Hello,

We hire out robots by the month to university and company laboratories, and we want a walking humanoid in our fleet: 100 a year. Hirers run their own walking and handling software on it. So it falls over, gets pushed, and works long days for people who have never seen it before.

It should stand 1.3 m tall and have 23 driven axes, so that it can walk, sidestep, squat, turn and reach. With its arms hanging it has to fit a transport case 500 mm wide inside. Two people lift it, so 40 kg is the most it may weigh with its battery. Each hand must carry 3 kg, out to arm's length; the hands themselves can be plain. People work right beside it, so its joints must give way when pushed, and the software should feel contact through them.

It works indoors, on dry, flat floors. Between runs it hangs from our gantry on two 8 mm carabiners, one on each side of the head. Our chargers are for 46.8 V lithium-ion packs, and a pack must come out in under five minutes with ordinary hex keys. An emergency stop on the robot has to cut the motors and leave the computer running.

Broken cables end more hires than anything else. They have to last, and to stay out of reach of fingers and furniture. We do our own repairs, so we want few kinds of spare, and scuffed outside parts that change one at a time.

This is a premium machine: days on hire matter more to us than the purchase price. A small precision machine shop will build it. At this number it can't pay for moulds or dies, and it assembles with hand tools.

Regards,
Fleet manager

---

## What one leg and one outstretched arm ask

I aim at 34 kg, which leaves 6 kg under the limit. With 3 kg in each hand the feet carry 40 kg, or 392 N. The 23 axes go six to each leg, five to each arm and one to the waist. Six let a foot take any position and angle.

| Axis | Steady load checked | Drive, rated / peak |
|---|---|---|
| Waist, hip yaw | no weight when upright | 32 / 95 N m |
| Hip pitch | straight leg held level: 7.3 kg (estimate) × 9.81 × 0.33 m = 24 N m | 32 / 95 |
| Hip roll | on one leg: 392 N × 0.121 m = 47 N m | 32 / 95 |
| Knee | on one leg, shin 30° forward, load over the ankle: at most 392 × 0.283 × sin 30° = 55 N m | 32 / 95 |
| Ankle pitch | on the toe: 392 × 0.135 = 53 N m | 32 / 95 |
| Ankle roll | on the foot's edge: 392 × 0.0385 = 15 N m | 16 / 47 |
| Shoulder pitch, roll | 3 kg × 9.81 × 0.446 m = 13 N m, and about 4 for the arm (estimate) | 16 / 47 |
| Shoulder yaw, elbow | 3 × 9.81 × 0.272 = 8 N m, and the forearm | 16 / 47 |
| Wrist | under 1 N m | 16 / 47 |

Walking passes through the one-legged poses quickly, so they may use peak torque. Holding them may not. In a long walk with full hands hip roll, loaded about half the time, heats like a steady 47 × √0.5 = 33 N m, over its 32.

## Choices that shape the robot

| Question | Chosen | Rejected, and why |
|---|---|---|
| Gearing | planetary, 20:1 and 28:1 | Strain-wave at 100:1: the rotor's inertia felt at the joint grows with the ratio squared, 25 times that at 20:1, so the joint hardly gives way. No gears: the large motor's 1.8 N m would have to become 32. |
| Drive sizes | two | One size: twelve large drives in place of small ones add about 12 × 0.55 = 6.6 kg (estimate), which makes 40.6 kg. A size for each joint: too many spares. |
| Ankle pitch drive | in the calf, with a rod | At the ankle, 601 mm below the hip instead of 423, it has twice the inertia in a swinging leg. |
| Cables | three loose cores | A 6 mm jacketed cable flexed at 7.5 diameters needs a 45 mm radius; a 2.6 mm core needs 19.5 mm. |
| Covers | printed | Moulding needs tools that 100 robots can't pay for. |

## One drive, built in two sizes

The large drive is 76 mm across and 66 long, the small one 56 by 56. Each has an outer-rotor motor and two planetary stages in one ring gear. At 90% efficiency the large one gives 1.8 × 20 × 0.9 = 32 N m and the small one 0.65 × 28 × 0.9 = 16 N m.

A crossed-roller bearing carries the output and the next link, so no outer support widens the limb. A thin spindle through the hollow sun gear brings the output's angle to the board at the back, where one board reads both encoders.

Each drive lies in a split clamp. On a large one, four M4 screws at about 3 kN hold 2 × 12 kN × 0.15 × 0.038 m = 137 N m by friction, above the 95 N m peak. A 3 mm pin sets the angle and backs up the grip.

## Hips that fit between the legs

The two hip pitch drives lie back to back. Each is 66 mm long and its output face is 69 from the middle, so 6 mm stay free between them. Roll and yaw drives hang outside and below, which puts the legs 242 mm apart. The hip pitch link, thigh frame and shin frame carry pin holes for both hands, so one part serves left and right.

## An ankle with its motor in the calf

The pitch drive turns a crank whose pin is 62 mm behind its axis and 20 above. An equal lever on the ankle keeps the ratio at one. At 95 N m the rod carries 95 / 0.062 = 1.5 kN with the foot level. With the toes 30° down the lever shrinks to 44 mm and the force grows to 2.2 kN. The rod is cranked sideways round the shin, up to 17 mm off the line between its eyes. In its 24 × 8 mm section that gives about 2.2 kN × 17 mm / 256 mm³ = 145 MPa of bending and 11 of pull, under a third of 7075-T6's yield of 500; its fatigue life must still be calculated.

The roll drive sits in the ankle itself, where the two axes cross. Its bearing carries the whole foot, so it gets a double-row bearing 10 mm wide instead of the arm's 5, and a bush at the heel shares the load. Only its housing, flange and bearing differ from the other small drives.

## Cables that roll instead of hanging

The encoder spindle fills the drives' bores, so cables pass outside. Each is gripped on both sides of its joint; between the grips it rolls on a housing or in a guide, or bends in an open loop, and no plug takes a moving load. The tightest bends come out at about 8 core diameters, an estimate still to be tested.

## Trunk, battery and stop

Two 4 mm plates, joined by a yoke, a base, a shelf and sides, form the trunk. The 46.8 V pack slides in from behind onto a blind connector. Four hatch screws and two pack screws hold it.

The stop button opens both leads of a contactor's coil. The contactor feeds the joint drives and not the computer, which stays on.

Lifting eyes of 11 mm stand 72 mm from the middle. The head is 56.5 mm to each side, which leaves 15.5 mm between it and the middle of each eye.

## How the pieces are made

| Pieces | Material | Process, and what it asks |
|---|---|---|
| Drive housings, rings, end shields | 6061 | turned, the shields then milled; reliefs behind threads |
| Output flanges, coupling hubs | 7075 | turned, then drilled from one face |
| Pelvis frame, leg links, crank, rod, foot | 7075 | milled from billet; inside corners rounded for the cutter |
| Arm links, drive caps, clamp caps, yoke, neck | 6061 | milled |
| Trunk plates; head plate | 6061; 7075 | laser cut, tapped in a jig |
| Rotor shafts, rod pins | 42CrMo4 | turned |
| Encoder spindles | stainless 304 | sawn from ground rod |
| Covers, cable guides, hands, shoes | PA12 | powder printed; the covers are 2.2 mm shells with screw posts |
| Visor, light bar | resin | printed |
| Soles, plate grommets | rubber | laser cut |
| Circuit boards | FR4 | etched and soldered |

Motors, gear sets, bearings, connectors, battery, computer and camera are bought.

## Building and repairing it

Drives are built on the bench and laid into their clamps. The pelvis comes first, then the legs downward, the trunk on the waist coupling, the head, and the arms outward. Cables go into their slit eyes sideways, so no plug has to pass one. To change a drive, take off the cover, pull the plugs, free the output and open the clamp. A hip pitch drive takes longer, because its output screws can be reached only with the roll drive out. An ankle roll drive does too: its clamp opens only with a cheek of the fork off. On the head, upper arms, thighs and shins the front half of the cover comes off alone, the thigh's with the knee bent. It has its own screws to the frame; held by the rear half alone, it would come loose with it. The shoe's four screws are reached through holes in the sole, which would otherwise hide them; the foot must be off the ankle first.

## Check against the brief

| Target | Verdict |
|---|---|
| 1.3 m, 23 axes | met: hip 686 + trunk 456 + head 158 = 1300 mm |
| 500 mm case | met: 445 mm |
| 40 kg | not shown: 34 kg is an aim; the pieces' weights must be added up |
| 3 kg a hand at arm's length | missed as a lasting load: about 17 N m against 16 rated; fine for short holds. With a tenth to spare for the arm's estimated weight, the small motor needs 1.1 × 17 / (28 × 0.9) = 0.74 N m rated instead of 0.65, which lengthens its 15 mm stack to 15 × 0.74 / 0.65 = 17 mm and the drive by as much. The caps, guides and cables round all twelve small drives are still to be laid out for that, and the peak must stay limited to 47 N m for the output bearings' sake |
| Joints give way, contact felt | to be tested |
| Two 8 mm carabiners | they fit the 11 mm eyes; to be tested whether a wide one rubs on the head, which would move the eyes outward, and whether they bear a caught fall |
| 46.8 V pack | met: 13 cells of 3.6 V |
| Pack out in five minutes | to be tested; six screws, and the waist's cables lie across the hatch's lower edge and must be pushed aside |
| Stop cuts motors, computer runs on | met: the contactor cuts the motor rail alone |
| Cable life | to be tested |
| Cables out of reach | missed: those at waist, hip pitch, hip yaw, shoulder yaw and ankle lie open on the back. Each needs a guard that leaves its bends and the joint's travel free, and the waist's must let the pack out; all are still to be worked out |
| Few kinds of spare | met for the drives: two sizes, one variant; missed for the covers and cable guides, many of which are left- and right-handed. Question to the buyer: may these be printed when needed instead of stocked? |
| Outside parts change one at a time | met for the head's halves and the shoe; missed for all covers with a cable grip bonded in, such as the backs of trunk, pelvis, thighs and shins, and for the upper arm's rear half, which the elbow's bonded cable guide holds in. The grips need screws instead of glue; where these fit beside cables that move is still to be worked out |
| Walking, falls, long days | missed for long walks with full hands, which overload the hip roll drives a little (see the weak spots); the rest is to be tested, as are squats; run time on the pack's 421 Wh isn't known yet and must be calculated |
| No moulds or dies | met: pieces are machined, cut or printed |
| Hand tools | to be tried, with a hand press for the press fits |
| Price | not costed, nor are the shop's hours for 2300 drives a year |

Weak spots, all still open:
- There are no brakes, so the robot sinks when stopped. It should hang from the gantry when it is off. So that 34 kg doesn't drop on someone beside it, each driver board shorts its motor's windings when the supply goes: the three lower transistors of its bridge turn on, and a capacitor on the board holds them on. A test must show that the robot then sinks slowly, and that they stay on until it is down. Nothing balances it then and it can still topple, so near people it stands and walks only on barely slack gantry lines. Whether hirers can work that way must be asked of the buyer.
- Standing still on one leg overloads the hip roll drive's rating. With full hands it needs a motor of 47 / (20 × 0.9) = 2.6 N m rated instead of 1.8, and a long walk 1.9. Question to the buyer: must it do both?
- The knee's cable slides back into the thigh as the leg straightens, and rough insulation could jam it. Only PTFE cores will do.
- With the knee fully folded and the toes down, the heel touches the hip cap in the last few degrees; the knee's travel must end before that.
- The knee link's neck sees about 240 MPa in a hard landing, an estimate to be tested. That is above 7075's fatigue strength of about 160, so the neck must be thickened or its count of such landings worked out.
- The arms' output bearings have no reserve left when a shoulder stalls at its 47 N m peak, also an estimate. They need a stronger bearing or a lower peak.

The model that follows doesn't have the stronger small motor, the cable guards and the screwed grips yet. All of them, the other changes named above and all tests still open are needed before release.

design.py (build123d, millimetres) builds the pieces and their assembly, and ends with product, the parts list, where each made piece names the folder of its shop programs. Part 1 of 5:

FILE: design.py
"""Humanoid robot, 1.3 m and 34 kg: 23 axes on quasi-direct drives of two sizes. x is to its left, -y forward, z up."""

import math
from bisect import bisect
from collections import defaultdict
from contextlib import contextmanager
from functools import cache
from itertools import accumulate
from types import SimpleNamespace as Sizes

from build123d import *


# ---------------------------------------------------------------- axes
HIP_Z, HIP_FACE_X, HIP_OUT, HIP_DROP = 686, 69, 52, 25
WAIST_FACE = 111  # above the hip pitch axis
THIGH, SHIN, CALF_DRIVE = 318, 283, 105  # hip roll to knee, knee to ankle, knee to the ankle pitch drive
ANKLE_Z = HIP_Z - HIP_DROP - THIGH - SHIN
KNEE_FACE = 26.5  # outputs of knee and calf drive, out from the leg's middle
KNEE_BACK = 32  # the knee's axis lies behind the leg's line, so that calf and rod fold past the thigh
SHOULDER_Z, SHOULDER_FACE_X, SHOULDER_X = 256, 95, 141  # height above the torso's base
UPPER_ARM = 174
ELBOW_FORWARD = 10
CRANK_Y, CRANK_Z = 62, 20  # crank and ankle lever are alike
ANKLE_PITCH = (-50, 30)  # toes up, toes down
ARM_BACK, ARM_OUT, ARM_TWIST, ELBOW_BENT = 16, 9, 2, 30
SIDES = {"left": 1, "right": -1}

# ---------------------------------------------------------------- drives; depths count back from the output face
TEN = (15, 45, 75, 105, 135, 165, 195, 225, 315, 345)  # places on an output's bolt circle, in degrees
EIGHT, DOWEL_AT = (15, 45, 135, 165, 195, 225, 315, 345), 255
LARGE = Sizes(name="Large", d=76, length=66, race=(50, 66, 8), sealed=True, race_at=5, longer=0, gear_d=62, module=0.75, suns=(18, 24), faces=(3.5, 7.5), wall_at=29,
              stator_d=62, stator_bore=36, stack=16, end_turns=2.5, web=1.5, nose=10.5, mouth=25,
              circle=42, screw=4, bolts=TEN, pilot=16, pin_at=24, carrier_circle=28, carrier_screw=3, carrier_screw_l=10,
              ear=41, ear_w=44.5, seat=12, ring=41, band=31, wide=54, wide_ring=43, clamp_screw_l=20,
              hub=9, hub_seat=3.5, hub_d=53, rim_d=59, rim=3, collar_d=75, collar_ear=33.5, collar_seat=6, collar_screw_l=12, hub_screw_l=10, hub_dowel_l=16,
              rated=32, peak=95, speed=660, amps=24)
SMALL = Sizes(name="Small", d=56, length=56, race=(35, 46, 5), sealed=False, race_at=4.5, longer=0, gear_d=43, module=0.5, suns=(12, 24), faces=(3, 6.5), wall_at=23,
              stator_d=43, stator_bore=23, stack=15, end_turns=1.5, web=1, nose=8, mouth=21,
              circle=26, screw=3, bolts=EIGHT, pilot=10, pin_at=19, carrier_circle=16.4, carrier_screw=2.5, carrier_screw_l=10,
              ear=30.5, ear_w=33.5, seat=10, ring=31, band=25, wide=40, wide_ring=31, clamp_screw_l=16,
              hub=6.5, hub_seat=3.4, hub_d=36, rim_d=41, rim=2, collar_d=56, collar_ear=24.5, collar_seat=6.5, collar_screw_l=12, hub_screw_l=8, hub_dowel_l=12,
              rated=16, peak=47, speed=1200, amps=20)
# The ankle roll drive is a small one whose housing and flange are longer at the front, for the double-row bearing 3807 that carries the foot
ANKLE_RACE = (35, 47, 10)
ANKLE_LONGER = ANKLE_RACE[2] - SMALL.race[2]
ANKLE = Sizes(**dict(vars(SMALL), name="Ankle", race=ANKLE_RACE, sealed=True, longer=ANKLE_LONGER,
                     length=SMALL.length + ANKLE_LONGER, wall_at=SMALL.wall_at + ANKLE_LONGER, pin_at=SMALL.pin_at + ANKLE_LONGER))
# Outer-rotor motors: 20 and 60 kPa of shear in the large one's air gap give 1.9 and 5.8 N m, 15 and 44 kPa in the small one's 0.65 and 1.9 N m.
# At its rated torque the small one loses 24 W, which pass through the stator's seat and its potted end turns into the end shield.
# Two planetary stages share one ring: 5:1 (large) or 7:1 (small, with shifted teeth) on three planets, then 4:1 on four; they pass 90%.
RING_TEETH, INPUT_PLANETS, PLANETS = 72, (30, 150, 270), (45, 135, 225, 315)
KEY_L, KEY_DEPTH = 10, 1.5  # the key pin ends in the ring gear's rim, about a tooth's height short of the roots
NIP = 0.2  # both rings of the output bearing stand this much proud of their seats, so that they are clamped
FLANGE_RIM, SEAL_GAP = 2, 0.2  # the small output bearing is open: a lip on its ring makes a grease-filled gap seal round the flange's rim
AIR_GAP, RUNNING_GAP, COILS, BELL_HUB, GEAR_LEDGE = 0.3, 0.5, 24, (14, 18, 5), 1.5
FACE_PROUD, SHIELD, CAP, CAP_FLOOR, BOARD, BOARD_INSET = 1, 5, 8, 1, 1.6, 3
BRIDGE_X, BRIDGE_PITCH, BRIDGE_H = -7.2, 11.6, 1
GAP_PAD, PAD_SQUEEZE = (7, 34, 2), 0.6  # the transistors give their heat to the cap through a soft pad, which is drawn at its free thickness
CAP_CEILING = BOARD + BRIDGE_H + GAP_PAD[2] - PAD_SQUEEZE
LINK_ROW = Sizes(x=3.6, w=7, h=3.6, inset=11.5)  # room in the cap for the capacitors between bridges and sockets
FINE_PITCH, RELIEF, LEAD_IN, SHIELD_RING, SHIELD_THREAD = 0.5, 1.1, 0.4, 3, 2.6
ROTOR_BEARING, JOURNAL_FIT, REAR_BEARING_AT, SENSOR_GAP = (10, 19, 5), 0.004, 4, 2  # 6800 on a k5 journal; distances from the board
SHIELD_PIN, SHIELD_PIN_AT, SHIELD_PIN_TIP, SHIELD_LUG, QUARTERS = (2, 3), 4.4, 3.4, 6, (0, 90, 180, 270)  # the magnet bell passes the pin's tip
SUN_SHANK, SUN_PRESS, SUN_BORE, SUN_COLLAR, DRIVE_PIN_D = 6, 0.025, 3, (9, 0.6), 4
SPINDLE_D, SPINDLE_STOP, SPINDLE_VENT, MAGNET_CUP = 2.5, 3, 2.3, (5.4, 6, 3)
LEAD_INSET, LEAD_BUSH, LEAD_CUP = 9, (4, 21, 4.5), 2.5
MOTOR_PINS = [(0, y, 1.8) for y in (5, 0, -5)] + [(0, y, 0.8) for y in (8.5, -8.5)]  # x, y, diameter: three phases and the thermistor
PIN_PLAY, PIN_TAIL = 0.3, 1  # a soldered pin's hole is this much wider, and its tip stands this far out of the board
# Two XT30PW(2+2) sockets lie side by side on each driver board, PORT off its middle, with their mouths at its flat edge.
PORT, SOCKET = 10.2, Sizes(w=14, long=9, h=5.2, wall=0.6, deep=6.5, bay=15.3)
SOCKET_PINS = [(-13, -4.2, 1.6), (-13, 0.8, 1.6), (-13, 4.7, 0.7), (-11, 4.7, 0.7)]  # from the mouth: plus, minus and the bus pair
SOCKET_LEGS = [(-6, y, 0.7) for y in (-6.2, 6.2)]
PORT_Z = BOARD + SOCKET.h / 2
PLUG = Sizes(w=15, long=9, h=8, edge=1.5, play=0.2, relief_d=7.6, relief=6)  # the moulded hood of an XT30(2+2) plug, and its bend relief
PLUGS_W = 2 * (PORT + PLUG.play) + PLUG.w
KEEPER = Sizes(z=4.8, screw=3, length=6, washer=9, washer_t=0.8)  # one screw between the plugs holds both hoods in
PILOT_H, DOWEL_D, DOWEL_DRILL, DOWEL_OUT, KEY_OUT = 1.5, 3, 2.8, 3, 2
SLIP, PRESS, SEAT_PRESS = 0.02, -0.02, -0.04  # on a reamed hole, and on a bored seat in aluminium
SLIT, CLAMP_INSET, BLEND, HUB_TAPER = 0.5, 5.5, 4.2, 0.8  # each half of a clamp stops SLIT short of the middle

# ---------------------------------------------------------------- screws; all threads in metal take medium threadlocker
PITCH = {2.5: 0.45, 3: 0.5, 4: 0.7, 5: 0.8}
CLEAR = {2.5: 2.7, 3: 3.2, 4: 4.3}
COUNTERBORE = {2.5: 4.9, 3: 5.9, 4: 7.5}
HEAD_D, KEY = {2.5: 4.5, 3: 5.5, 4: 7}, {2.5: 2, 3: 2.5, 4: 3}

# ---------------------------------------------------------------- links
# A hanger is bolted to one drive's output and clamps the next drive, at right angles, under it.
HIP_HANGER = Sizes(drive=LARGE, offset=30, crown=13, edge=4, half=37, flank=14, reach=121, top=54, start=1, band=66, cap_start=3, cap=54, seat=6, screw_l=14)
SHOULDER_HANGER = Sizes(drive=SMALL, offset=28, crown=8, edge=3, half=25, flank=11, reach=92, top=36, start=7, band=49, cap_start=7, cap=40, seat=4, screw_l=10)
ELBOW_HANGER = Sizes(drive=SMALL, offset=23.5, crown=9.5, edge=3.5, half=28, flank=11, reach=92, top=35.5, start=7, band=25, cap_start=7, cap=25, seat=4, screw_l=10)
EDGE_R = 2
SHOULDER_BOSS = Sizes(d=44, drop=7, high=0.8)  # the raised face round the shoulder roll link's screws
HIP_BAND, WAIST_BAND, SHOULDER_BAND, ANKLE_FRONT, ANKLE_BAND = 2.5, 5, 14, 7, (13, 36)  # where the clamps begin behind the output face
PELVIS_WEB, PELVIS_BACK, PELVIS_LOW, PELVIS_SPINE = 26, 44, -26, 20  # a closed back joins the three saddles
PELVIS_PORTS = [((-13, 13), (-19, 19)), ((-19, 19), (43, 54.5))]  # x, z: the plugs go in through them
HIP_PAD_UP, HIP_PAD_DOWN, HIP_PAD_SEAT = 28, 37, 6
THIGH_TOP = THIGH - HIP_HANGER.reach - 2 * LARGE.hub
THIGH_NECK = 21
THIGH_BEAM = [(KNEE_BACK - LARGE.ear_w, 1), (-THIGH_NECK, 40), (-THIGH_NECK, 170), (THIGH_NECK, 170), (THIGH_NECK, 80), (KNEE_BACK + 6, 36), (KNEE_BACK + 6, 1)]  # y, z
THIGH_POCKETS = [(54, 87), (92, 125)]  # z
BEAM_WEB, PAD = 9, 12
KNEE_PLATE, KNEE_SEAT, KNEE_SWEEP, KNEE_FILLET = 7, 3, 47.5, 9  # the fillet leads the neck into the plate
KNEE_NECK = [(-1, 18), (-24, -30), (-24, -80), (10, -80), (38, -24)]
CRANK_ROOM = [(0, -70.5), (40, -45.5), (40, -100), (0, -100)]  # the crank swings past the plate with the toes down
SHIN_BACK = 7
SHIN_BEAM = [(-44.5, -106), (-44.5, -125), (-33, -152), (-22, -200), (-21, -220), (SHIN_BACK, -220), (SHIN_BACK, -106)]
SHIN_WINDOW = [(-26, -152), (0, -152), (0, -206), (-15, -206)]
FORK_IN, FORK_OUT, FORK_Y, FORK_R = 31.5, 38.5, (-21, 21), 19
CROWN_TOP, CROWN_LEDGE, ARCH_TOP, ARCH_FOOT = -217.5, -225, -224, -246
CHEEK_SCREWS = [(-7.5, -230), (7.5, -230), (-15, -237), (0, -237), (15, -237)]  # y, z
TRUNNION_BUSH = Sizes(bore=12, d=14, length=7, flange=20, flange_t=1, play=0.1)
CRANK_T, CRANK_HUB_R, CRANK_TIP_R, CRANK_SEAT, CRANK_BOSS = 7, 27, 9, 3, 4.5
EYE_LAND, EYE_LAND_D, EYE_LIP = 0.5, 12, 14
ROD_PIN = Sizes(d=7.99, tight=7.97, free=8.02, length=19.8, head=11, head_t=1.5, screw=5, thread=10)
ROD_T, ROD_W, ROD_BELLY, ROD_EYE_R, ROD_BENDS, ROD_BEND_R = 8, 16, 24, 11, (31, 99), 25
ROD_BALL = Sizes(bore=8, d=16, inner_w=8, outer_w=5, sphere=13)  # GE 8 C
ROD_X = KNEE_FACE + CRANK_T + EYE_LAND + ROD_BALL.inner_w / 2
ANKLE_FACE, ANKLE_WALL, ANKLE_DECK = 33, (32.5, 40.5), 20.5  # the back wall is one with the ring up to the deck, over which the plugs lie
ANKLE_DOWELS = [(-2, 30.7), (sum(ANKLE_WALL) / 2, 13.5)]  # y, z: they locate the two halves on their seated faces
CLEVIS_OUT, CLEVIS_R, CLEVIS_LOW, CLEVIS_GUSSET, CLEVIS_PLAY = 10, 9, 10.5, 10, 0.06
FOOT_W, TOE, HEEL, TOE_R, SOLE, FOOT_PLATE, SHOE_H, SHOE_BEVEL = 77, -135, 75, 22, 4, 8, 33, 11
BRACKET_R, BRACKET_T, BRACKET_FOOT, BRACKET_THREAD = 19, 8, 32, 7.5
HEEL_BUSH, HEEL_PIN_HOLE, HEEL_PIN_L, HEEL_Y, HEEL_R, HEEL_BASE = (8, 12, 8), 7.97, 16, (41.5, 49.5), 8, (44, 7)  # the roll axis' second bearing
HEEL_SHIM = 0.5  # peeled to the gap that is left when the pin lies free in its bush
INSTEP_R, INSTEP_TOP = 21.5, 24
ARM_TOP = UPPER_ARM - SHOULDER_HANGER.reach - 2 * SMALL.hub
ARM_PAD_D, ARM_PAD_T, ARM_BEAM = 40, 9.5, (-2, 24)
ARM_NOTCH = [(-6, 46.5), (-30, 67.5), (-30, 17.5)]  # room for the folded forearm
CORE_D, CORE_FLATS, CORE_L, CORE_FLANGE, CORE_NECK, CORE_SLEEVE = 20, 12, 72, 5, 10, 32  # two flats on the core turn the forearm
WRIST_Z, PLUG_L, PRINT_FIT = -116, 29, 0.1

# ---------------------------------------------------------------- torso; heights from its base
TORSO_H, FRAME_Y, PLATE_T = 296, 36, 4
YOKE_H, YOKE_ROOF, YOKE_RAIL = 21, 7, 7
BASE_W, BASE_H, BASE_FLOOR, BASE_RAIL = 66, 20, 12, 9
FRAME_OUTLINES = {-1: [(36, 10), (80, 70), (80, 287)], 1: [(47, 10), (86, 74), (86, 230), (80, 287)]}  # x, z; the back plate is wider round the battery
SHELF_W, SHELF_T, SIDE_X, SIDE_T, SIDE_Z = 110, 8, 72, 6, (85, 205)
BATTERY_W, BATTERY_Y, BATTERY_Z, BATTERY_R = 130, (-33, 57), (62, 212), 6
HATCH_W, HATCH_Z, SWITCH_Z, CHARGE_X = 140, (42, 230), 95, 32
DOCK, DOCK_X, DOCK_Z = (34, 22, 12), -6, 148
GROMMET, GROMMET_Z, FEED_X = (54, 12), 29, 18  # holds the cables to waist and legs
PACK_LEAD_D = 4.5
COMPUTER, COMPUTER_X, COMPUTER_Z, COMPUTER_PORTS, COMPUTER_PLUG = (100, 79, 33), 22, 190, (-27, -9, 9, 27), (15, 28, 8)
POWER_BOARD, POWER_Z, SPACER, OUTLET, TERMINAL, LUG_AT = (150, 60), 106, 10, (15, 30, 8), (9, 9, 9), 6.4
TERMINAL_PINS = [(x, y, 1.5) for x in (0, -3, 3) for y in (0, -3, 3)]  # x, y, hole
OUTLET_PINS = [(-4, 4, 2.2), (4, 4, 2.2), (-1.25, 10, 0.8), (1.25, 10, 0.8)]
OUTLETS = {"right arm": (-66, 16), "right leg": (-FEED_X, -16), "waist": (0, -16), "left leg": (FEED_X, -16), "left arm": (66, 16)}  # lying, at the edges
FEED_DROP = POWER_Z + OUTLETS["waist"][1] - OUTLET[1] - GROMMET_Z
TERMINALS = {"rail": (-51, 23), "fused": (-39, 23), "plus": (DOCK_X - 6, 23), "minus": (DOCK_X + 6, 23)}
POWER_PLUGS = {"bus": (-71, -14), "stop": (-61, -11), "resistor": (-51, -1), "coil": (-41, 12), "light": (-21, 12), "pack": (DOCK_X, 12), "computer": (50, 25)}
CONTACTOR, CONTACTOR_X, CONTACTOR_Z, RESISTOR, RESISTOR_X, RESISTOR_Z = (56, 28, 30), -45, 190, (56, 22, 14), -50, 241
BUS_BOARD, BUS_Z, IMU, UNIT_LUG = (76, 22, 10), 236, (36, 24, 10), 4.5
LIGHT, LIGHT_Z, LIGHT_SEAT, LIGHT_BOARD, LIGHT_BOARD_Y, LIGHT_PLUG = (48, 12.5), 262, 69, (76, 14), -64, (-18, -2)
STOP_Z, STOP_Y, STOP_HOLE = 256, 63, 16.2  # panel hole for a 16 mm button
LUG_X, LUG_T, LUG_W, LUG_H, LUG_EYE = 72, 5, 36, 22, 11
NECK_BASE, NECK_W, NECK_D, NECK_H, HEAD_PLATE_T = (71, 40, 8), 27, 20, 35, 5
NECK_SLOT, NECK_SLOT_Y, YOKE_HOLE = (15, 8), 4, 15  # a USB-C plug of 12 x 6.5 passes
HEAD_Z, EYE_Z, CAMERA, CAMERA_HOLES = 327, 85, (76, 25, 25), 45  # the eyes' height counts from the chin
LENS_TIPS = (57.6, 64.2, 62.6)  # in front of the head's middle: projector and both lenses end at the visor's face
VISOR = Sizes(half=48.5, top=95, corner=78, low=66, holes=[(-32, 4), (-10.5, 9), (18, 9)])

# ---------------------------------------------------------------- skins: rows of z, x0, x1, y0, y1, fullness (2 is an ellipse)
WALL, SEAM, GLUE_GAP, POST_D, TIE_SEAT = 2.2, 0.3, 0.25, 9, 3
HEAD_ROWS = [(0, -18, 18, -27, 19, 2.6), (4, -27, 27, -36, 27, 2.6), (10, -35, 35, -44, 36, 2.6), (18, -42, 42, -51, 45, 2.6), (28, -49, 49, -57, 54, 2.6),
             (40, -55.5, 55.5, -62, 61, 2.6), (55, -56.5, 56.5, -65, 65, 2.6), (110, -56.5, 56.5, -65, 65, 2.6), (130, -56, 56, -62, 63, 2.6),
             (141, -52, 52, -57, 58, 2.6), (148, -47, 47, -51, 52, 2.6), (153, -41, 41, -44, 45, 2.6), (156, -35, 35, -37, 38, 2.6), (158, -26, 26, -27, 28, 2.6)]
CHEST_ROWS = [(0, -40, 40, -57, 52, 8), (4, -48, 48, -59, 53, 10), (10, -53, 53, -61, 55, 10), (20, -59, 59, -64, 58, 11), (55, -80, 80, -72, 65, 11),
              (76, -91.5, 91.5, -76, 66, 10), (90, -92.5, 92.5, -78, 66, 10), (160, -92.5, 92.5, -82, 66, 10), (225, -92.5, 92.5, -80, 66, 10),
              (262, -90.5, 90.5, -75, 65, 8), (286, -88, 88, -66, 60, 6), (296, -85.5, 85.5, -57, 54, 4)]  # the last figure is the width of the corner bevel
CHEST_BEVEL_DEPTH = 16
PELVIS_ROWS = [(-45, -66, 66, -14, 15, 4), (-41, -67, 67, -25, 30, 4), (-32, -68, 68, -37, 45, 4), (-18, -68, 68, -46, 54.5, 4), (0, -68, 68, -50, 55, 3.6),
               (25, -68, 68, -51, 55, 3.6), (41, -68, 68, -51, 55, 3.6), (48, -61.5, 61.5, -51, 55, 3.5), (54, -56, 56, -50, 55, 3.4),
               (60, -49.5, 49.5, -49, 55, 3.4), (66, -45.5, 45.5, -48, 55, 3.4), (74.5, -45, 45, -47, 55, 3.4)]
THIGH_ROWS = [(4, -30, 28, -44, 46, 3.2), (22, -32, 29, -44, 45, 3.2), (44, -37, 30, -44, 43, 3.2), (70, -38.5, 34, -44, 36, 3),
              (100, -40, 37.5, -44, 33, 2.8), (130, -42, 40.5, -44, 37, 2.5), (160, -43.5, 43, -44, 43, 2.2), (179, -43.5, 43.5, -43.5, 43.5, 2.1)]
SHIN_ROWS = [(-217, -37, 33, -28, 11, 3.6), (-185, -36.5, 32.5, -35, 11, 3.4), (-150, -37, 31.5, -46, 11, 3.2), (-115, -37.5, 30, -53, 11, 3.2),
             (-46, -37.5, 29, -48, 11, 3.2), (-22, -32, 28.5, -45.5, 11, 3.2), (3, -30, 28, -44, 11, 3.2)]
CALF_R, CALF_X = 50, (-24, 25)
THIGH_HOLLOW = Sizes(x=19.5, y=12, z=(30, 150), r=8)  # open below; the crank folds into it at a deep bend of the knee
NOTCH_D, KNEE_NOTCH, CALF_NOTCH = 5, 25, 23  # in the rims round the motor caps; heights from each drive's axis
SHIN_DOTS, KNEE_NICKS = [(40, -12, -167), (40, -12, -203), (-44, -12, -45)], (-11, -5.5, 0, 5.5, 11)  # small holes in the sides; x under the knee's window
THIGH_NICKS, THIGH_DOT = (-30, 30), (40, -12, 28)  # x in the front cover's top edge; a small hole in its outer side
CABLE_SLOT, KNEE_PORT = 8.4, ((13, 31), (38, 55), 4)  # where the cables pass the covers
FOREARM_ROWS = [(WRIST_Z, -8, 23.5, -19, 19, 2.3), (-95, -10.5, 24.5, -20.5, 20.5, 2.3), (-80, -14, 25, -22, 22, 2.2), (-50, -22.5, 27, -26, 26, 2.1),
                (-30, -28, 28, -28, 28, 2), (-12, -30, 28, -29, 29, 2), (-0.5, -28.5, 28, -28, 28, 2)]
PALM_ROWS = [(-199, 1, 12, -31, 31, 3), (-193, -4, 17, -37, 37, 3.4), (-180, -4.5, 22, -38, 37, 3.2), (-155, -4, 26, -34, 32, 2.8), (-135, -5, 26.5, -25, 24, 2.5),
             (WRIST_Z, -8.5, 24, -19.5, 19.5, 2.3)]
FINGERS = [[(7, -26, -180, 8), (2, -27, -209, 8.6), (-10, -27.5, -227, 8.3), (-31, -27, -237, 7.5)],  # x, y, z, radius
           [(8, -9, -180, 8), (3, -9, -212, 8.6), (-10, -9, -233, 8.3), (-30, -9, -242, 7.5)],
           [(8, 9, -180, 8), (3, 9, -210, 8.4), (-9, 9, -230, 8.1), (-29, 9, -239, 7.3)],
           [(7, 26, -180, 7.4), (4, 27, -206, 7.7), (-6, 27, -222, 7.4), (-23, 26.5, -230, 6.7)],
           [(11, -10, -134, 10), (7, -34, -162, 12), (-2, -46, -183, 10.3), (-11, -48, -195, 9.5)]]
CREASE = 0.4
LEG_CAP = Sizes(drive=LARGE, r=43.5, start=44, end=75.5, edge=4)
ELBOW_CAP = Sizes(drive=SMALL, r=30.5, start=37.5, end=61.5, edge=2)
SHOULDER_CAP = Sizes(drive=SMALL, r=30.5, start=48.5, end=74, edge=4, gap=8, lid=27, hub=(9, -6))  # the lid and its hub (radius, z)
HIP_CAP = Sizes(drive=LARGE, r=38, start=66, end=77.5, edge=2, gap=9, lid=37, hub=(10, -3), tab=(6, -8, 38))

# ---------------------------------------------------------------- the chains' cables, and what holds and guides them on the left side
# A cable is three loose cores: plus, minus and the bus pair. It flexes only between two grips, one on each side of its joint.
LEG_LEAD = Sizes(core=2.6, bore=5.4, grommet=8.5, wall=1.5, piece="Leg cable grommet")
ARM_LEAD = Sizes(core=2.2, bore=4.5, grommet=7.5, wall=1.5, piece="Arm cable grommet")
TRUNK = Sizes(core=LEG_LEAD.core, circle=7, grommet=15, wall=2.5, piece="Waist cable grommet")  # the cables of waist and legs cross the waist together
LAID_BEND, TREFOIL = 3.05, 1 / math.sqrt(3)  # in core diameters: the bend where a cable does not move, and each core's distance from the cable's middle
GRIP_L, GRIP_PLAY, GUIDE_WALL = 6, 0.05, 1.6
GRIPS = {  # a split grommet in a slit eye: link, cable, middle, the cable's heading, the side of the slit, length of the stalk
    "waist start": ("torso", TRUNK, (44, 71, 31), (-10, -1, 3), (0, 1, 0), 12),
    "waist end": ("pelvis", TRUNK, (30, 52, 71), (0, -1, -10), (0, -1, 0), 0),
    "hip pitch start": ("pelvis", LEG_LEAD, (12, 61, 40), (2, 1, -10), (0, 1, 0), 7.5),
    "hip pitch end": ("hip", LEG_LEAD, (-10, 64, 39), (10, 3, 0), (0, 1, 0), 7),
    "hip roll start": ("hip", LEG_LEAD, (-1.5, 52, -26), (-10, 0, 3), (0, 0, -1), 0),
    "hip roll end": ("hip yoke", LEG_LEAD, (0.5, 52, -46), (-5, 0, -6), (0, 1, 0), 7),
    "hip yaw start": ("hip yoke", LEG_LEAD, (28, 43, -77), (-6, -1, -10), (1, 2, 0), 8),
    "hip yaw end": ("thigh", LEG_LEAD, (13.5, 33.5, 95), (-1, -1, -10), (0, 1, 0), 0),
    "ankle start": ("shin", ARM_LEAD, (-20, 17, -163), (10, 0, 4), (0, 1, 0), 8),
    "shoulder pitch start": ("torso", ARM_LEAD, (85, 29, 212), (0, 0, -1), (0, -1, 0), 6),
    "shoulder pitch end": ("shoulder", ARM_LEAD, (-41, 34, 3), (9, 2, -4), (0, 1, 0), 7),
    "shoulder roll start": ("shoulder", ARM_LEAD, (0, 50, -25.5), (-1, 0, 0), (0, 0, -1), 0),
    "shoulder roll end": ("shoulder yoke", ARM_LEAD, (19.5, 50, -30.5), (-1, 0, -1), (0, 1, 0), 0),
    "shoulder yaw start": ("shoulder yoke", ARM_LEAD, (-23.5, 29.5, -57), (8, 2, -10), (-3, 4, 0), 6),
    "shoulder yaw end": ("upper arm", ARM_LEAD, (-23, 36.5, 34), (-7, -2, -10), (0, 1, 0), 0),
    "elbow start": ("upper arm", ARM_LEAD, (-16, 39.5, -29.5), (-3, 1, 10), (0, -1, 0), 9),
    "elbow end": ("forearm", ARM_LEAD, (13.5, 38, -18.5), (-2, 7, -13), (-1, 0, 0), 9),
}
THIRDS, TRUNK_TURNS = (0, 120, 240), {"waist start": 90, "waist end": -109}  # the holes of the waist's grommets, and how they are turned
CLIP_REACH, CLIP_LIFT, CLIP_WALL = 8, 1.2, 1.3  # on the thigh frame, the knee link and the ankle the grips are P-clips
CLIPS = {"thigh": (LARGE.band / 2, 22, 62, 10), "shin": (LARGE.band / 2, 1, -50, 122), "ankle": (SMALL.ring, 36.5, -3, 22)}  # the inner face, the screw's y and z, the turn
HIP_PORT, WAIST_PORT, TRUNK_PORT = ((-8, 8), (58, 85), 5), ((20, 37), (53, 67.5), 4), ((47, 63), (18, 38), 4)  # x, z
THIGH_PORTS = [((6, 16.5), (74, 91), 4), ((-45, -11), (35, 58), 4)]  # x, z: the knee drive's cable goes in and out
SHIN_PORT = ((-22.5, 0), (0, 30), (-52, -40))
KNEE_WEB = Sizes(x=(-LARGE.band / 2 - SEAM - GUIDE_WALL, -LARGE.band / 2 - SEAM), z=(8, 164))
KNEE_GUIDES, GUIDE_D = [(-25, 14), (-29.5, -3)], 10  # y, z of the bars in thigh and shin that keep the cable on the knee's cap
KNEE_TONGUE = Sizes(r=54, x=(-24, -16.7), angles=(166, 228))
FAIRLEAD = Sizes(at=(-29.5, 25.5, -224.5), r=7, bar=2, arm=5)  # open toward the fork, which closes it
HIP_SADDLE = Sizes(link=HIP_HANGER, x=(-23, 33), z=(-84, -41), grips=("hip roll end", "hip yaw start"))
SHOULDER_SADDLE = Sizes(link=SHOULDER_HANGER, x=(-26, 26), z=(-63, -45.5), grips=("shoulder roll end", "shoulder yaw start"))
SHOULDER_SADDLE_ARM = [((21, 25.5), (22, 30), (-51, -31)), ((21, 25.5), (22, 52), (-35.5, -31))]
TRAY = Sizes(r=34.8, wall=1, front=-25, blend=25, lip=8, notch=((24, 40), (217, 227), 3), low=80, floor=240, x=(81.2, 89.6), top=87)  # its walls follow the torso's side
SPOOL = Sizes(r=34.4, wall=0.9, x=(81.3, 88), notch=(4, 30), start=28, wound=31.55, strap=(-16, 13), hubs=21, screw_z=21.5, foot=(11, 53))
ELBOW_GUIDE = Sizes(x=(-36.5, 22), y=47.5, z=(-33, 30), foot=-16, foot_z=25, root=17, wall_z=17, rib_x=-28.5)
ELBOW_RIB = [(20, 22), (25, 19), (31, 31), (41, 31), (49, 25), (49, 31), (42, 38), (30, 38)]  # y, z: it carries the upper eye
CUFF_ARM = ((30.5, 36), (-54, -16), (-4, 2))

X, Y, Z = Vector(1, 0, 0), Vector(0, 1, 0), Vector(0, 0, 1)
BELOW, ABOVE = (Align.CENTER, Align.CENTER, Align.MAX), (Align.CENTER, Align.CENTER, Align.MIN)


# ================================================================ places
def spot(x, y, z, out):
    """A screw's place: the middle of the face under its head, and the way its head looks."""
    return Location(Plane((x, y, z), z_dir=out))


def frame(origin, out, up):
    """A drive's or an output's frame: z out of the output face; y toward the key pin, or away from the dowel."""
    return Location(Plane(origin, x_dir=up.cross(out), z_dir=out))


def around(diameter, angles, z=0):
    return [Rot(0, 0, a) * Pos(diameter / 2, 0, z) for a in angles]


def clamp_spots(size, start, width, drive=Location()):
    return [drive * spot(s * size.ear, -size.seat, -d, -Y) for s in (1, -1) for d in (start + CLAMP_INSET, start + width - CLAMP_INSET)]


def carrier_spots(size):
    return around(size.carrier_circle, QUARTERS, size.carrier_screw_l - 4 - size.race_at - size.race[2])


def cap_posts(size, angles, z):
    return around(size.d - 14, angles, z)


def lead_place(size):
    """Where the motor's leads pass the end shield, opposite the sockets."""
    return Pos(LEAD_INSET - size.d / 2, 0)


def socket_places(size):
    """The middle of each mouth's lower edge."""
    return [Pos(size.mouth, y, BOARD) for y in (PORT, -PORT)]


def keeper_spot(size):
    return spot(size.mouth + PLUG.long, 0, KEEPER.z, X)


def motor_cap_spots(cap):
    return cap_posts(cap.drive, COVER_POSTS, CAP + 2.5)


def grip_spot(name, s=1):
    """A grip's place in its link: z along the cable, y toward the slit."""
    at, heading, slit = (Vector(s * x, y, z) for x, y, z in GRIPS[name][2:5])
    return frame(at, heading.normalized(), slit)


def clip_spot(link, s):
    face, y, z, turn = CLIPS[link]
    return frame((-s * (face + TIE_SEAT), y, z), -s * X, -Y) * Rot(0, 0, s * turn)


CAP_POSTS, COVER_POSTS, CAP_SEAT = (75, 225), (135, 285), 5.3
PLUG_EXITS = {"Straight plug": X, "Angled plug": Z}
WAIST_DRIVE = frame((0, 0, WAIST_FACE), Z, Y)
HIP_DRIVES = {s: frame((s * HIP_FACE_X, 0, 0), s * X, Y) for s in (1, -1)}
KNEE_DRIVES = {s: frame((s * KNEE_FACE, KNEE_BACK, 0), s * X, Z) for s in (1, -1)}
CALF_DRIVES = {s: frame((s * KNEE_FACE, 0, -CALF_DRIVE), s * X, -Z) for s in (1, -1)}
ANKLE_DRIVE = frame((0, -ANKLE_FACE, 0), -Y, X)
SHOULDER_DRIVES = {s: frame((s * SHOULDER_FACE_X, 0, SHOULDER_Z), s * X, Z) for s in (1, -1)}
ELBOW_DRIVES = {s: frame((s * ELBOW_HANGER.offset, 0, 0), s * X, Z) for s in (1, -1)}
HIP_ROLL_BAND, SHOULDER_ROLL_BAND = HIP_HANGER.offset - LARGE.wide / 2, SHOULDER_HANGER.offset - SMALL.wide / 2
LEG_BAND, ELBOW_BAND = KNEE_FACE - LARGE.band / 2, ELBOW_HANGER.offset - SMALL.band / 2
HIP_PAD = frame((-HIP_OUT, 0, HIP_DROP), X, Z)
SHOULDER_PAD = frame((SHOULDER_FACE_X + 2 * SMALL.hub - SHOULDER_X, 0, 0), -X, Z)
THIGH_PAD, ARM_PAD, TORSO_PAD = frame((0, 0, THIGH_TOP), Z, X), frame((0, ELBOW_FORWARD, ARM_TOP), Z, X), frame((0, 0, 0), -Z, X)
FOOT_FACE = frame((0, -ANKLE_FACE, 0), -Y, Z)
PLATE_Z = SOLE - ANKLE_Z  # the foot plate's underside
BRACKET_SPOTS = [spot(x, -ANKLE_FACE - y, PLATE_Z + 4.5, -Z) for x in (-12, 12) for y in (14, 26)]
HEEL_AXIS = spot(0, ANKLE_WALL[0], 0, Y)
HEEL_SPOTS = [spot(x, sum(HEEL_Y) / 2, PLATE_Z + FOOT_PLATE + HEEL_BASE[1], Z) for x in (-17, 17)]
SHOE_SPOTS = [spot(x, y, PLATE_Z + FOOT_PLATE - TIE_SEAT, -Z) for x in (-18, 18) for y in (TOE + 20, HEEL - 16)]
INSTEP_SPOTS = [spot(x, -ANKLE_FACE - BRACKET_T - 2, -9, -Y) for x in (-16, 16)]
CHEEK_SPOTS = {s: [spot(s * (FORK_IN + 3), y, z, s * X) for y, z in CHEEK_SCREWS] for s in (1, -1)}
CUFF_SPOTS = [spot(s * (ELBOW_HANGER.half + 1.5), -48, -2, s * X) for s in (1, -1)]
CORE_SPOTS = [spot(0, CORE_FLATS / 2 + 6, z, Y) for z in (-28, -60)]
HAND_SPOTS = [spot(8, 18, WRIST_Z + z, Y) for z in (8, 22)]
# Ties are screws from one shell into the other; mounts hold a shell to the metal, TIE_SEAT under their heads.
THIGH_TIES = [spot(x, -TIE_SEAT, 138, -Y) for x in (-33, 33)] + [spot(x, TIE_SEAT, 62, Y) for x in (-32, 23)]
THIGH_MOUNTS = [spot(x, s * (THIGH_NECK + TIE_SEAT), 150, s * Y) for s in (1, -1) for x in (-9.5, 9.5)]
SHIN_TIES = [spot(x, TIE_SEAT, z, Y) for x, z in ((-27, -204), (23, -204), (22, -166), (-27, -52.5))]
TRAY_SPOTS = {s: [spot(s * (SIDE_X + SIDE_T / 2 + TIE_SEAT), 0, z, s * X) for z in (SIDE_Z[0] + 9, SIDE_Z[1] - 9)] for s in (1, -1)}
SPOOL_SPOTS = [spot(SHOULDER_PAD.position.X + 6, SMALL.wide / 2 + TIE_SEAT, z, Y) for z in (SPOOL.screw_z, -SPOOL.screw_z)]
SHIN_MOUNTS = [spot(x, SHIN_BACK + 2, -180, Y) for x in (-9, 9)] + [spot(0, SHIN_BEAM[0][0] - 2, -120, -Y)]  # the front one lies between the clamp's screws
ARM_TIES = [spot(x, ELBOW_FORWARD + TIE_SEAT, 50, Y) for x in (-18.5, 18.5)]
ARM_MOUNTS = [spot(0, ARM_BEAM[1] + TIE_SEAT, 45, Y), spot(0, ARM_BEAM[0] - TIE_SEAT, 50.5, -Y)]
PELVIS_MOUNTS = {-1: [spot(x, SLIT - TIE_SEAT, 51.5, -Y) for x in (-45, 45)], 1: [spot(x, PELVIS_WEB + TIE_SEAT, 51.5, Y) for x in (-45, 45)]}
PELVIS_TIES = [spot(x, SLIT - TIE_SEAT, -42, -Y) for x in (-19, 19)]
CHEST_MOUNTS = {s: [spot(x, s * (FRAME_Y + TIE_SEAT), z, s * Y) for z, xs in ((TORSO_H - 4, (-51, -17, 17, 51)), (5, (-24, 24))) for x in xs] for s in (1, -1)}
HATCH_MOUNTS = [spot(s * x, FRAME_Y + PLATE_T + TIE_SEAT, z, Y) for x, z in ((55, 222), (42, 49.5)) for s in (1, -1)]
HEAD_TIES = [spot(x, TIE_SEAT - NECK_D / 2, z, Y) for x in (-46, 46) for z in (52, 122)]
HEAD_MOUNTS = [spot(0, TIE_SEAT - NECK_D / 2, z, Y) for z in (62, 108)] + [spot(x, -NECK_D / 2 - HEAD_PLATE_T - TIE_SEAT, 20, -Y) for x in (-8.5, 8.5)]
FRAME_SPOTS = {s: Sizes(yoke=[spot(x, s * (FRAME_Y + PLATE_T), TORSO_H - 15, s * Y) for x in (-68, -30, 30, 68)],
                        base=[spot(x, s * (FRAME_Y + PLATE_T), BASE_H - 5, s * Y) for x in (-27, 0, 27)],
                        shelf=[spot(x, s * (FRAME_Y + PLATE_T), BATTERY_Z[0] - SHELF_T / 2, s * Y) for x in (-30, 30)],
                        side=[spot(x, s * (FRAME_Y + PLATE_T), z, s * Y) for x in (SIDE_X, -SIDE_X) for z in (SIDE_Z[0] + 8, SIDE_Z[1] - 8)]) for s in (1, -1)}
BATTERY_SPOTS = [spot(x, FRAME_Y + PLATE_T + 4, BATTERY_Z[1] + 8, Y) for x in (-20, 20)]
DOCK_SPOTS = [spot(DOCK_X + x, 4 - FRAME_Y, DOCK_Z + 7, Y) for x in (-13.5, 13.5)]
LUG_SPOTS = [spot(0, y, -9, -Z) for y in (-12, 12)]
NECK_SPOTS = [spot(x, y, 3.5, Z) for x in (-27, 27) for y in (-12, 12)]
HEAD_PLATE_SPOTS = [spot(x, -NECK_D / 2 - HEAD_PLATE_T, z, -Y) for x in (-8, 8) for z in (19, 28)]
CAMERA_SPOTS = [spot(s * CAMERA_HOLES / 2, -NECK_D / 2, EYE_Z, Y) for s in (1, -1)]
IMU_SPOTS = [spot(x, 0, 2, Z) for x in (-14, 14)]
# Boards and units lie on the front frame plate with their z forward.
COMPUTER_AT, POWER_AT, CONTACTOR_AT, RESISTOR_AT = (frame((x, -FRAME_Y - PLATE_T - lift, z), -Y, up) for x, lift, z, up in (
    (COMPUTER_X, 0, COMPUTER_Z, -Z), (0, SPACER, POWER_Z, Z), (CONTACTOR_X, 0, CONTACTOR_Z, X), (RESISTOR_X, 0, RESISTOR_Z, Z)))
BUS_AT = frame((0, -FRAME_Y, BUS_Z), Y, Z)  # on its back, above the battery
OUTLET_SPOTS = {name: Pos(x, y, BOARD) * Rot(0, 0, 180 * (y < 0)) for name, (x, y) in OUTLETS.items()}
LIGHT_AT = frame((0, LIGHT_BOARD_Y + BOARD, LIGHT_Z), -Y, Z)
COMPUTER_SPOTS = [spot(x, y, 6, Z) for x in (-43, 43) for y in (-29, 29)]
POWER_SPOTS = [spot(x, y, BOARD, Z) for x, y in ((-32, -25), (32, -25), (-55, 10), (55, 10), (-60, -25), (70, -25), (11, 25))]
UNIT_SPOTS = [spot(x, 0, UNIT_LUG, Z) for x in (-24, 24)]  # contactor and brake resistor
BUS_SPOTS = [spot(x, 0, UNIT_LUG, Z) for x in (-34, 34)]
LIGHT_SPOTS = [spot(x, 0, 0, -Z) for x in (-33, 33)]


# ================================================================ features
def holes(spots, d, depth, start=0):
    with Locations(*[s * Pos(0, 0, -start) for s in spots]):
        Cylinder(d / 2, depth, align=BELOW, mode=Mode.SUBTRACT)


def tapped(spots, d, depth, start=0):
    """Thread at its major diameter, and the tap drill three pitches deeper."""
    holes(spots, d, depth, start)
    holes(spots, d - PITCH[d], depth + 3 * PITCH[d], start)


def reamed(spots, fit, depth):
    """A dowel's hole, and its drill a little deeper."""
    holes(spots, DOWEL_D + fit, depth)
    holes(spots, DOWEL_DRILL, depth + 0.6)


def counterbored(spots, d, grip, above=20):
    holes(spots, CLEAR[d], grip)
    holes(spots, COUNTERBORE[d], above, -above)


def recess(place, d, depth):
    """A round seat with a lead-in at its mouth."""
    holes([place], d, depth)
    with Locations(place):
        Cone(d / 2, d / 2 + LEAD_IN, LEAD_IN, align=BELOW, mode=Mode.SUBTRACT)


def spigot(place, d, height):
    with Locations(place):
        Cylinder(d / 2, height - LEAD_IN, align=ABOVE)
    with Locations(place * Pos(0, 0, height)):
        Cone(d / 2, d / 2 - LEAD_IN, LEAD_IN, align=BELOW)


def block(xs, ys, zs, mode=Mode.ADD):
    with Locations((sum(xs) / 2, sum(ys) / 2, sum(zs) / 2)):
        Box(abs(xs[1] - xs[0]), abs(ys[1] - ys[0]), abs(zs[1] - zs[0]), mode=mode)


def prism(sketch, plane, start, end, mode=Mode.ADD):
    extrude(plane.offset(start) * sketch, end - start, dir=plane.z_dir, mode=mode)


def outline(points, radius=0):
    turn = sum(a[0] * b[1] - a[1] * b[0] for a, b in zip(points, points[1:] + points[:1]))
    with BuildSketch(mode=Mode.PRIVATE) as sketch:
        Polygon(*(points if turn > 0 else points[::-1]), align=None)
        if radius:
            fillet(sketch.vertices(), radius)
    return sketch.sketch


def panel(us, vs, radius=0):
    return outline([(us[0], vs[0]), (us[1], vs[0]), (us[1], vs[1]), (us[0], vs[1])], radius)


def disc(radius, u=0, v=0):
    with BuildSketch(mode=Mode.PRIVATE) as sketch:
        with Locations((u, v)):
            Circle(radius)
    return sketch.sketch


def span(size, middle=0):
    return middle - size / 2, middle + size / 2


def both_sides(half):
    return half + [(-u, v) for u, v in reversed(half)]


def turned(profile):
    """Revolves (diameter, z) corners about z."""
    revolve(Plane.XZ * outline([(d / 2, z) for d, z in profile]), Axis.Z)


def blend(part, axis, *places, radius=BLEND):
    """Rounds the inside corners that run along `axis` at these places, as the cutter leaves them."""
    edges = part.edges().filter_by(axis)
    fillet([edges.sort_by_distance(p)[0] for p in places], radius)


def round_pad(d, y, zs, width, beam):
    """A coupling's pad on top of a beam, blended into the beam's front and back."""
    with BuildPart(mode=Mode.PRIVATE) as pad:
        block(span(width), span(d + 2, y), (zs[0] - BLEND, zs[0]))
        for ys in ((-60, beam[0]), (beam[1], 60)):
            prism(panel(ys, (zs[0] - 20, zs[0]), BLEND), Plane.YZ, *span(d), Mode.SUBTRACT)
        block(span(d + 2), span(d + 2, y), zs)
        prism(disc(d / 2, 0, y), Plane.XY, 0, zs[1], Mode.INTERSECT)
    add(pad.part)


def half_ring(size, radius, start, width, drive=Location()):
    """One half of a split clamp with its two ears, on the key pin's side, not yet bored."""
    with BuildSketch(mode=Mode.PRIVATE) as sketch:
        Circle(radius)
        Rectangle(2 * size.ear_w, 2 * size.seat)
        fillet([v for v in sketch.vertices() if v.Y > 1 and abs(v.X) < size.ear_w - 0.1], BLEND)
        add(panel(span(200), (-100, SLIT)), mode=Mode.SUBTRACT)
    prism(sketch.sketch, Plane(drive), -start - width, -start)


def saddle(size, start, width, drive, reach=None, key_through=False):
    """Bores the half that carries a drive, with the hole for its key pin and the threads for its cap."""
    holes([drive], size.d, reach or size.length + 0.5)
    key_hole(size, drive, key_through)
    tapped(clamp_spots(size, start, width, drive), size.screw, size.seat + 4, size.seat)


def key_hole(size, drive, through=False):
    reamed([drive * spot(0, size.d / 2 - 1, -size.pin_at, -Y)], SLIP, KEY_OUT + (3 if through else 1.3))


def strap(size, start, width, drive=Location(), reach=None):
    """Bores the half that closes a clamp, with the seats for its screws."""
    holes([drive], size.d, reach or size.length + 0.5)
    counterbored(clamp_spots(size, start, width, drive), size.screw, size.seat + SLIT)


def bolted_face(size, face, angles, seat, above=20):
    """What a link needs to sit on an output: pilot recess, dowel hole, and screw seats."""
    recess(face * Rot(180, 0, 0), size.pilot, PILOT_H + 0.3)
    reamed([face * p * Rot(180, 0, 0) for p in around(size.circle, [DOWEL_AT])], SLIP, DOWEL_OUT + 0.5)
    counterbored([face * p for p in around(size.circle, angles, seat)], size.screw, seat, above)


def coupled_face(size, face, through=False):
    """What a link needs to take a coupling hub: pilot, dowel hole and threads."""
    spigot(face, size.pilot - 0.04, PILOT_H)
    reamed([face * p for p in around(size.circle, [DOWEL_AT])], PRESS, DOWEL_OUT + 0.5)
    tapped([face * p for p in around(size.circle, size.bolts)], size.screw, size.hub_screw_l - size.hub_seat + (6 if through else 1.5))

def wedge(angles, x=0):
    return outline([(x, 0), *((x + p.position.X, p.position.Y) for p in around(400, angles))])


def grip_eye(name, s=1, link=Location()):
    """The cores go in one by one through the slit; the grommet is then closed round them, pushed in and bonded."""
    (_, lead, *_, stalk), at = GRIPS[name], Plane(link * grip_spot(name, s))
    prism(disc(lead.grommet / 2 + lead.wall), at, *span(GRIP_L))
    if stalk:
        prism(panel(span(lead.grommet), (-stalk, 0)), at, *span(GRIP_L))
    prism(disc(lead.grommet / 2 + GRIP_PLAY), at, *span(3 * GRIP_L + 2), Mode.SUBTRACT)
    prism(panel(span(lead.core + SEAM), (0, lead.grommet)), at, *span(GRIP_L + 1), Mode.SUBTRACT)


# ================================================================ skins
def even(rows, step=9):
    """Rows at even steps, on curves that pass through the given ones and never overshoot them."""
    steps = [math.hypot(b[0] - a[0], max(abs(v - u) for u, v in zip(a[1:5], b[1:5]))) for a, b in zip(rows, rows[1:])]
    rates = [[(v - u) / h for u, v in zip(a, b)] for a, b, h in zip(rows, rows[1:], steps)]
    slopes = [rates[0], *([2 * p * q / (p + q) if p * q > 0 else 0 for p, q in zip(a, b)] for a, b in zip(rates, rates[1:])), rates[-1]]
    out, count = [], min(max(round(sum(steps) / step), 8), 36)
    for i in range(count):
        s, k = i * sum(steps) / (count - 1), 0
        while k < len(steps) - 1 and s > steps[k]:
            s, k = s - steps[k], k + 1
        t, h = s / steps[k], steps[k]
        out.append([(1 + 2 * t) * (1 - t) ** 2 * a + t * (1 - t) ** 2 * h * p + t * t * (3 - 2 * t) * b + t * t * (t - 1) * h * q
                    for a, b, p, q in zip(rows[k], rows[k + 1], slopes[k], slopes[k + 1])])
    return out


def oval(z, x0, x1, y0, y1, n):
    """A closed section that is widest at y = 0."""
    def quarter(depth):
        fine = [Vector((x1 - x0) / 2 * math.sin(t) ** (2 / n), depth * abs(math.cos(t)) ** (2 / n)) for t in (k * math.pi / 400 for k in range(201))]
        run = [0, *accumulate((b - a).length for a, b in zip(fine, fine[1:]))]
        marks = [(bisect(run, run[-1] * k / 7) - 1, run[-1] * k / 7) for k in range(7)]
        return [fine[i] + (fine[i + 1] - fine[i]) * ((s - run[i]) / (run[i + 1] - run[i])) for i, s in marks]

    half = [*quarter(y1), Vector((x1 - x0) / 2, 0), *reversed(quarter(y0))]
    points = [Vector((x0 + x1) / 2 + s * p.X, p.Y, z) for s, run in ((-1, half), (1, half[-2:0:-1])) for p in run]
    return Wire([Edge.make_spline(points[2:] + points[:2], periodic=True, parameters=list(range(len(points) + 1)))])


def bevelled(z, x0, x1, y0, y1, bevel):
    deep = CHEST_BEVEL_DEPTH
    corners = [(x1 - bevel, y0), (x1, y0 + deep), (x1, y1 - deep), (x1 - bevel, y1), (x0 + bevel, y1), (x0, y1 - deep), (x0, y0 + deep), (x0 + bevel, y0)]
    return Wire.make_polygon([(x, y, z) for x, y in corners])


def inner_rows(rows, low, high):
    """The room inside a skin. It ends `low` above its bottom and `high` under its top; less than 0 leaves that end open."""
    fine, inside = even(rows, 4), []
    for k, r in enumerate(fine):
        a, b = fine[max(k - 1, 0)], fine[min(k + 1, len(fine) - 1)]
        inside.append([r[0], *(r[i] + WALL * math.hypot(1, (b[i] - a[i]) / (b[0] - a[0])) * (1 if i % 2 else -1) for i in range(1, 5)), r[5]])

    def row_at(z):
        k = min(max(bisect([r[0] for r in inside], z), 1), len(inside) - 1)
        a, b = inside[k - 1], inside[k]
        return [u + (v - u) * (z - a[0]) / (b[0] - a[0]) for u, v in zip(a, b)]

    z0, z1 = rows[0][0] + low, rows[-1][0] - high
    return [row_at(z0), *(r for r in inside if z0 + 1 < r[0] < z1 - 1), row_at(z1)]


def skin(rows, section=oval, step=12):
    return Solid.make_loft([section(*r) for r in even(rows, step)])


def less_posts(room, ties=(), mounts=()):
    """A shell's room, less the posts for its screws."""
    with BuildPart(mode=Mode.PRIVATE) as part:
        add(room)
        if ties:
            holes(ties, POST_D, 200, -100)
        if mounts:
            holes(mounts, POST_D, 100, TIE_SEAT - 100)
    return part.part


def tie_holes(ties):
    holes(ties, 6.4, 100, -100)
    holes(ties, 3.2, TIE_SEAT)
    holes(ties, 2.3, 11)


def mount_holes(mounts):
    holes(mounts, 6.4, 100, -100)
    holes(mounts, 3.4, TIE_SEAT + 1)


def shell_half(whole, side, y=0):
    """The front (-1) or rear (1) half of a shell."""
    with BuildPart() as part:
        add(whole)
        block(span(400), (y, y - side * 200), span(900), Mode.SUBTRACT)
    return part.part


def other_hand(shape):
    with BuildPart() as part:
        add(shape)
        mirror(about=Plane.YZ, mode=Mode.REPLACE)
    return part.part


# ================================================================ drives: z = 0 is the output face, or for the rear parts the board's underside
def ratio(size):
    return math.prod(1 + RING_TEETH // teeth for teeth in size.suns)


def ring_thread(size):
    """The next even size over the bearing, which passes through it."""
    return size.race[1] // 2 * 2 + 2


def shield_thread(size):
    return size.d - 4


def housing_profile(size):
    d, ring, shield, gear = size.d, ring_thread(size), shield_thread(size), size.gear_d
    end, race, wall = CAP - size.length, -size.race_at - NIP, -size.wall_at
    shoulder, relief, mouth = -size.race_at - size.race[2], end + SHIELD_THREAD, min(size.race[1] + 0.6, ring - FINE_PITCH)
    return [(d - 1, -FACE_PROUD), (d, -FACE_PROUD - 0.5), (d, end + 0.3), (d - 0.6, end),
            (shield + 0.6, end), (shield, end + 0.3), (shield, relief), (shield + 0.2, relief), (shield + 0.2, relief + RELIEF), (d - 5, relief + RELIEF),
            (d - 5, end + SHIELD), (d - 6, end + SHIELD), (d - 6, wall), (gear - 2, wall), (gear - 2, wall + GEAR_LEDGE),
            (gear, wall + GEAR_LEDGE), (gear, shoulder - 0.3), (gear + 0.6, shoulder), (size.race[1], shoulder),
            (size.race[1], race - 0.3), (mouth, race), (ring + 0.2, race), (ring + 0.2, race + RELIEF), (ring, race + RELIEF),
            (ring, -FACE_PROUD - 0.3), (ring + 0.6, -FACE_PROUD)]


def shield_pin_spot(size):
    return spot(0, size.d / 2, CAP - size.length + SHIELD_PIN_AT, Y)


def housing(size):
    with BuildPart() as part:
        turned(housing_profile(size))
        holes([spot(0, size.d / 2, -size.pin_at, Y)], DOWEL_D + PRESS, 10)
        holes([shield_pin_spot(size)], SHIELD_PIN[0] + PRESS, SHIELD_PIN_TIP)
    return part.part


def make_large_housing():
    return housing(LARGE)


def make_small_housing():
    return housing(SMALL)


def make_ankle_housing():
    return housing(ANKLE)


def tube_profile(bore, d, z0, z1, edge=0.3):
    return [(bore + 2 * edge, z1), (d - 2 * edge, z1), (d, z1 - edge), (d, z0 + edge), (d - 2 * edge, z0), (bore + 2 * edge, z0), (bore, z0 + edge), (bore, z1 - edge)]


def bearing_ring_profile(size):
    """It bears on the outer race alone; over an open bearing its lip stands clear of the inner race."""
    bore, lip, under = size.race[1] - 4, size.race[0] + 2 * (FLANGE_RIM + SEAL_GAP), RUNNING_GAP - size.race_at
    profile = tube_profile(bore if size.sealed else lip, ring_thread(size), -size.race_at, -FACE_PROUD)
    return profile if size.sealed else [*profile[:5], (bore, -size.race_at), (bore - 2 * RUNNING_GAP, under), (lip, under), profile[-1]]


def spanner_spots(size):
    return around(size.race[1] - 1.2, (0, 90, 180, 270), -FACE_PROUD)


def bearing_ring(size):
    with BuildPart() as part:
        turned(bearing_ring_profile(size))
        holes(spanner_spots(size), 1.2, 1.8)
    return part.part


def make_large_bearing_ring():
    return bearing_ring(LARGE)


def make_small_bearing_ring():
    return bearing_ring(SMALL)


def flange_profile(size):
    """The journal ends short of the carrier, whose screws so clamp the bearing's inner ring against the rim."""
    journal, pilot, end = size.race[0] + 0.01, size.pilot - 0.04, NIP - size.race_at - size.race[2]
    rim, seat, stop = size.race[0] + 2 * FLANGE_RIM, SPINDLE_D + SLIP, -SPINDLE_STOP - size.longer
    return [(SPINDLE_VENT, PILOT_H), (pilot - 0.8, PILOT_H), (pilot, PILOT_H - 0.4), (pilot, 0), (rim - 0.6, 0), (rim, -0.3), (rim, -size.race_at),
            (journal, -size.race_at), (journal, end + 0.4), (journal - 0.8, end), (seat, end), (seat, stop), (SPINDLE_VENT, stop)]


def flange(size):
    with BuildPart() as part:
        turned(flange_profile(size))
        if size is ANKLE:
            tapped(around(size.circle, size.bolts), size.screw, BRACKET_THREAD)
        else:
            holes(around(size.circle, TEN), size.screw, 20)
        holes(around(size.circle, [DOWEL_AT]), DOWEL_D + PRESS, 20)
        holes(around(size.carrier_circle, PLANETS), DRIVE_PIN_D + SLIP, 20)
        counterbored(carrier_spots(size), size.carrier_screw, 10)
    return part.part


def make_large_flange():
    return flange(LARGE)


def make_small_flange():
    return flange(SMALL)


def make_ankle_flange():
    return flange(ANKLE)


def rotor_places(size):
    """The shaft's front end, and the outer faces of its two bearings."""
    front = -size.wall_at - RUNNING_GAP
    return front, front - size.nose, CAP - size.length + REAR_BEARING_AT


def stator_ends(size):
    """Over the coils' end turns."""
    front = -size.wall_at - size.web - 2 * RUNNING_GAP
    return front, front - size.stack - 2 * size.end_turns


def rotor_shaft_profile(size):
    """Sun and magnet bell are pressed to the nose, clear of the journal."""
    (front, shoulder, rear), journal, (seat, _, long) = rotor_places(size), ROTOR_BEARING[0] + JOURNAL_FIT, BELL_HUB
    end = CAP - size.length + SENSOR_GAP
    return [(SUN_SHANK, front), (seat - 0.8, front), (seat, front - 0.4), (seat, front - long), (seat + 1.5, front - long), (seat + 1.5, front - long - 1),
            (12.5, front - long - 1), (12.5, shoulder), (journal, shoulder), (journal, rear + 0.4), (journal - 0.6, rear + 0.1), (8.5, rear + 0.1), (8.5, end), (SUN_SHANK, end)]


def lathe_piece(profile):
    with BuildPart() as part:
        turned(profile)
    return part.part


def make_large_rotor_shaft():
    return lathe_piece(rotor_shaft_profile(LARGE))


def make_small_rotor_shaft():
    return lathe_piece(rotor_shaft_profile(SMALL))


def shield_profile(size):
    """A plate whose hub carries the stator outside and both rotor bearings inside; the rib on its back becomes the board's two lugs."""
    pilot, hub, seat, width, board = size.d - 5.04, size.stator_bore - 0.04, ROTOR_BEARING[1] + SLIP, ROTOR_BEARING[2], CAP - size.length
    tip, front, rear = board - stator_ends(size)[0], board - rotor_places(size)[1] + width, -REAR_BEARING_AT - width
    rib = size.d - 18.6, size.d - 9.4
    return [(rib[0], 0), (rib[1], 0), (rib[1], -SHIELD_RING), (pilot, -SHIELD_RING), (pilot, 0.2 - SHIELD), (pilot - 0.4, -SHIELD), (hub, -SHIELD),
            (hub, tip + 0.4), (hub - 0.8, tip), (seat + 0.6, tip), (seat, tip + 0.3), (seat, front), (seat - 2, front), (seat - 2, rear), (seat, rear),
            (seat, -SHIELD_RING - 0.3), (seat + 0.6, -SHIELD_RING), (rib[0], -SHIELD_RING)]


def shield_ring_profile(size):
    return tube_profile(size.d - 9, shield_thread(size), -SHIELD_RING, 0, 0.2)


def shield_spanner_spots(size):
    return around(size.d - 6.8, (20, 200))


def shield_ring(size):
    with BuildPart() as part:
        turned(shield_ring_profile(size))
        holes(shield_spanner_spots(size), 1, SHIELD_RING)
    return part.part


def make_large_shield_ring():
    return shield_ring(LARGE)


def make_small_shield_ring():
    return shield_ring(SMALL)


def lead_slot(grow=0):
    with BuildSketch(mode=Mode.PRIVATE) as sketch:
        SlotOverall(LEAD_BUSH[1] + grow, LEAD_BUSH[0] + grow, rotation=90)
    return sketch.sketch
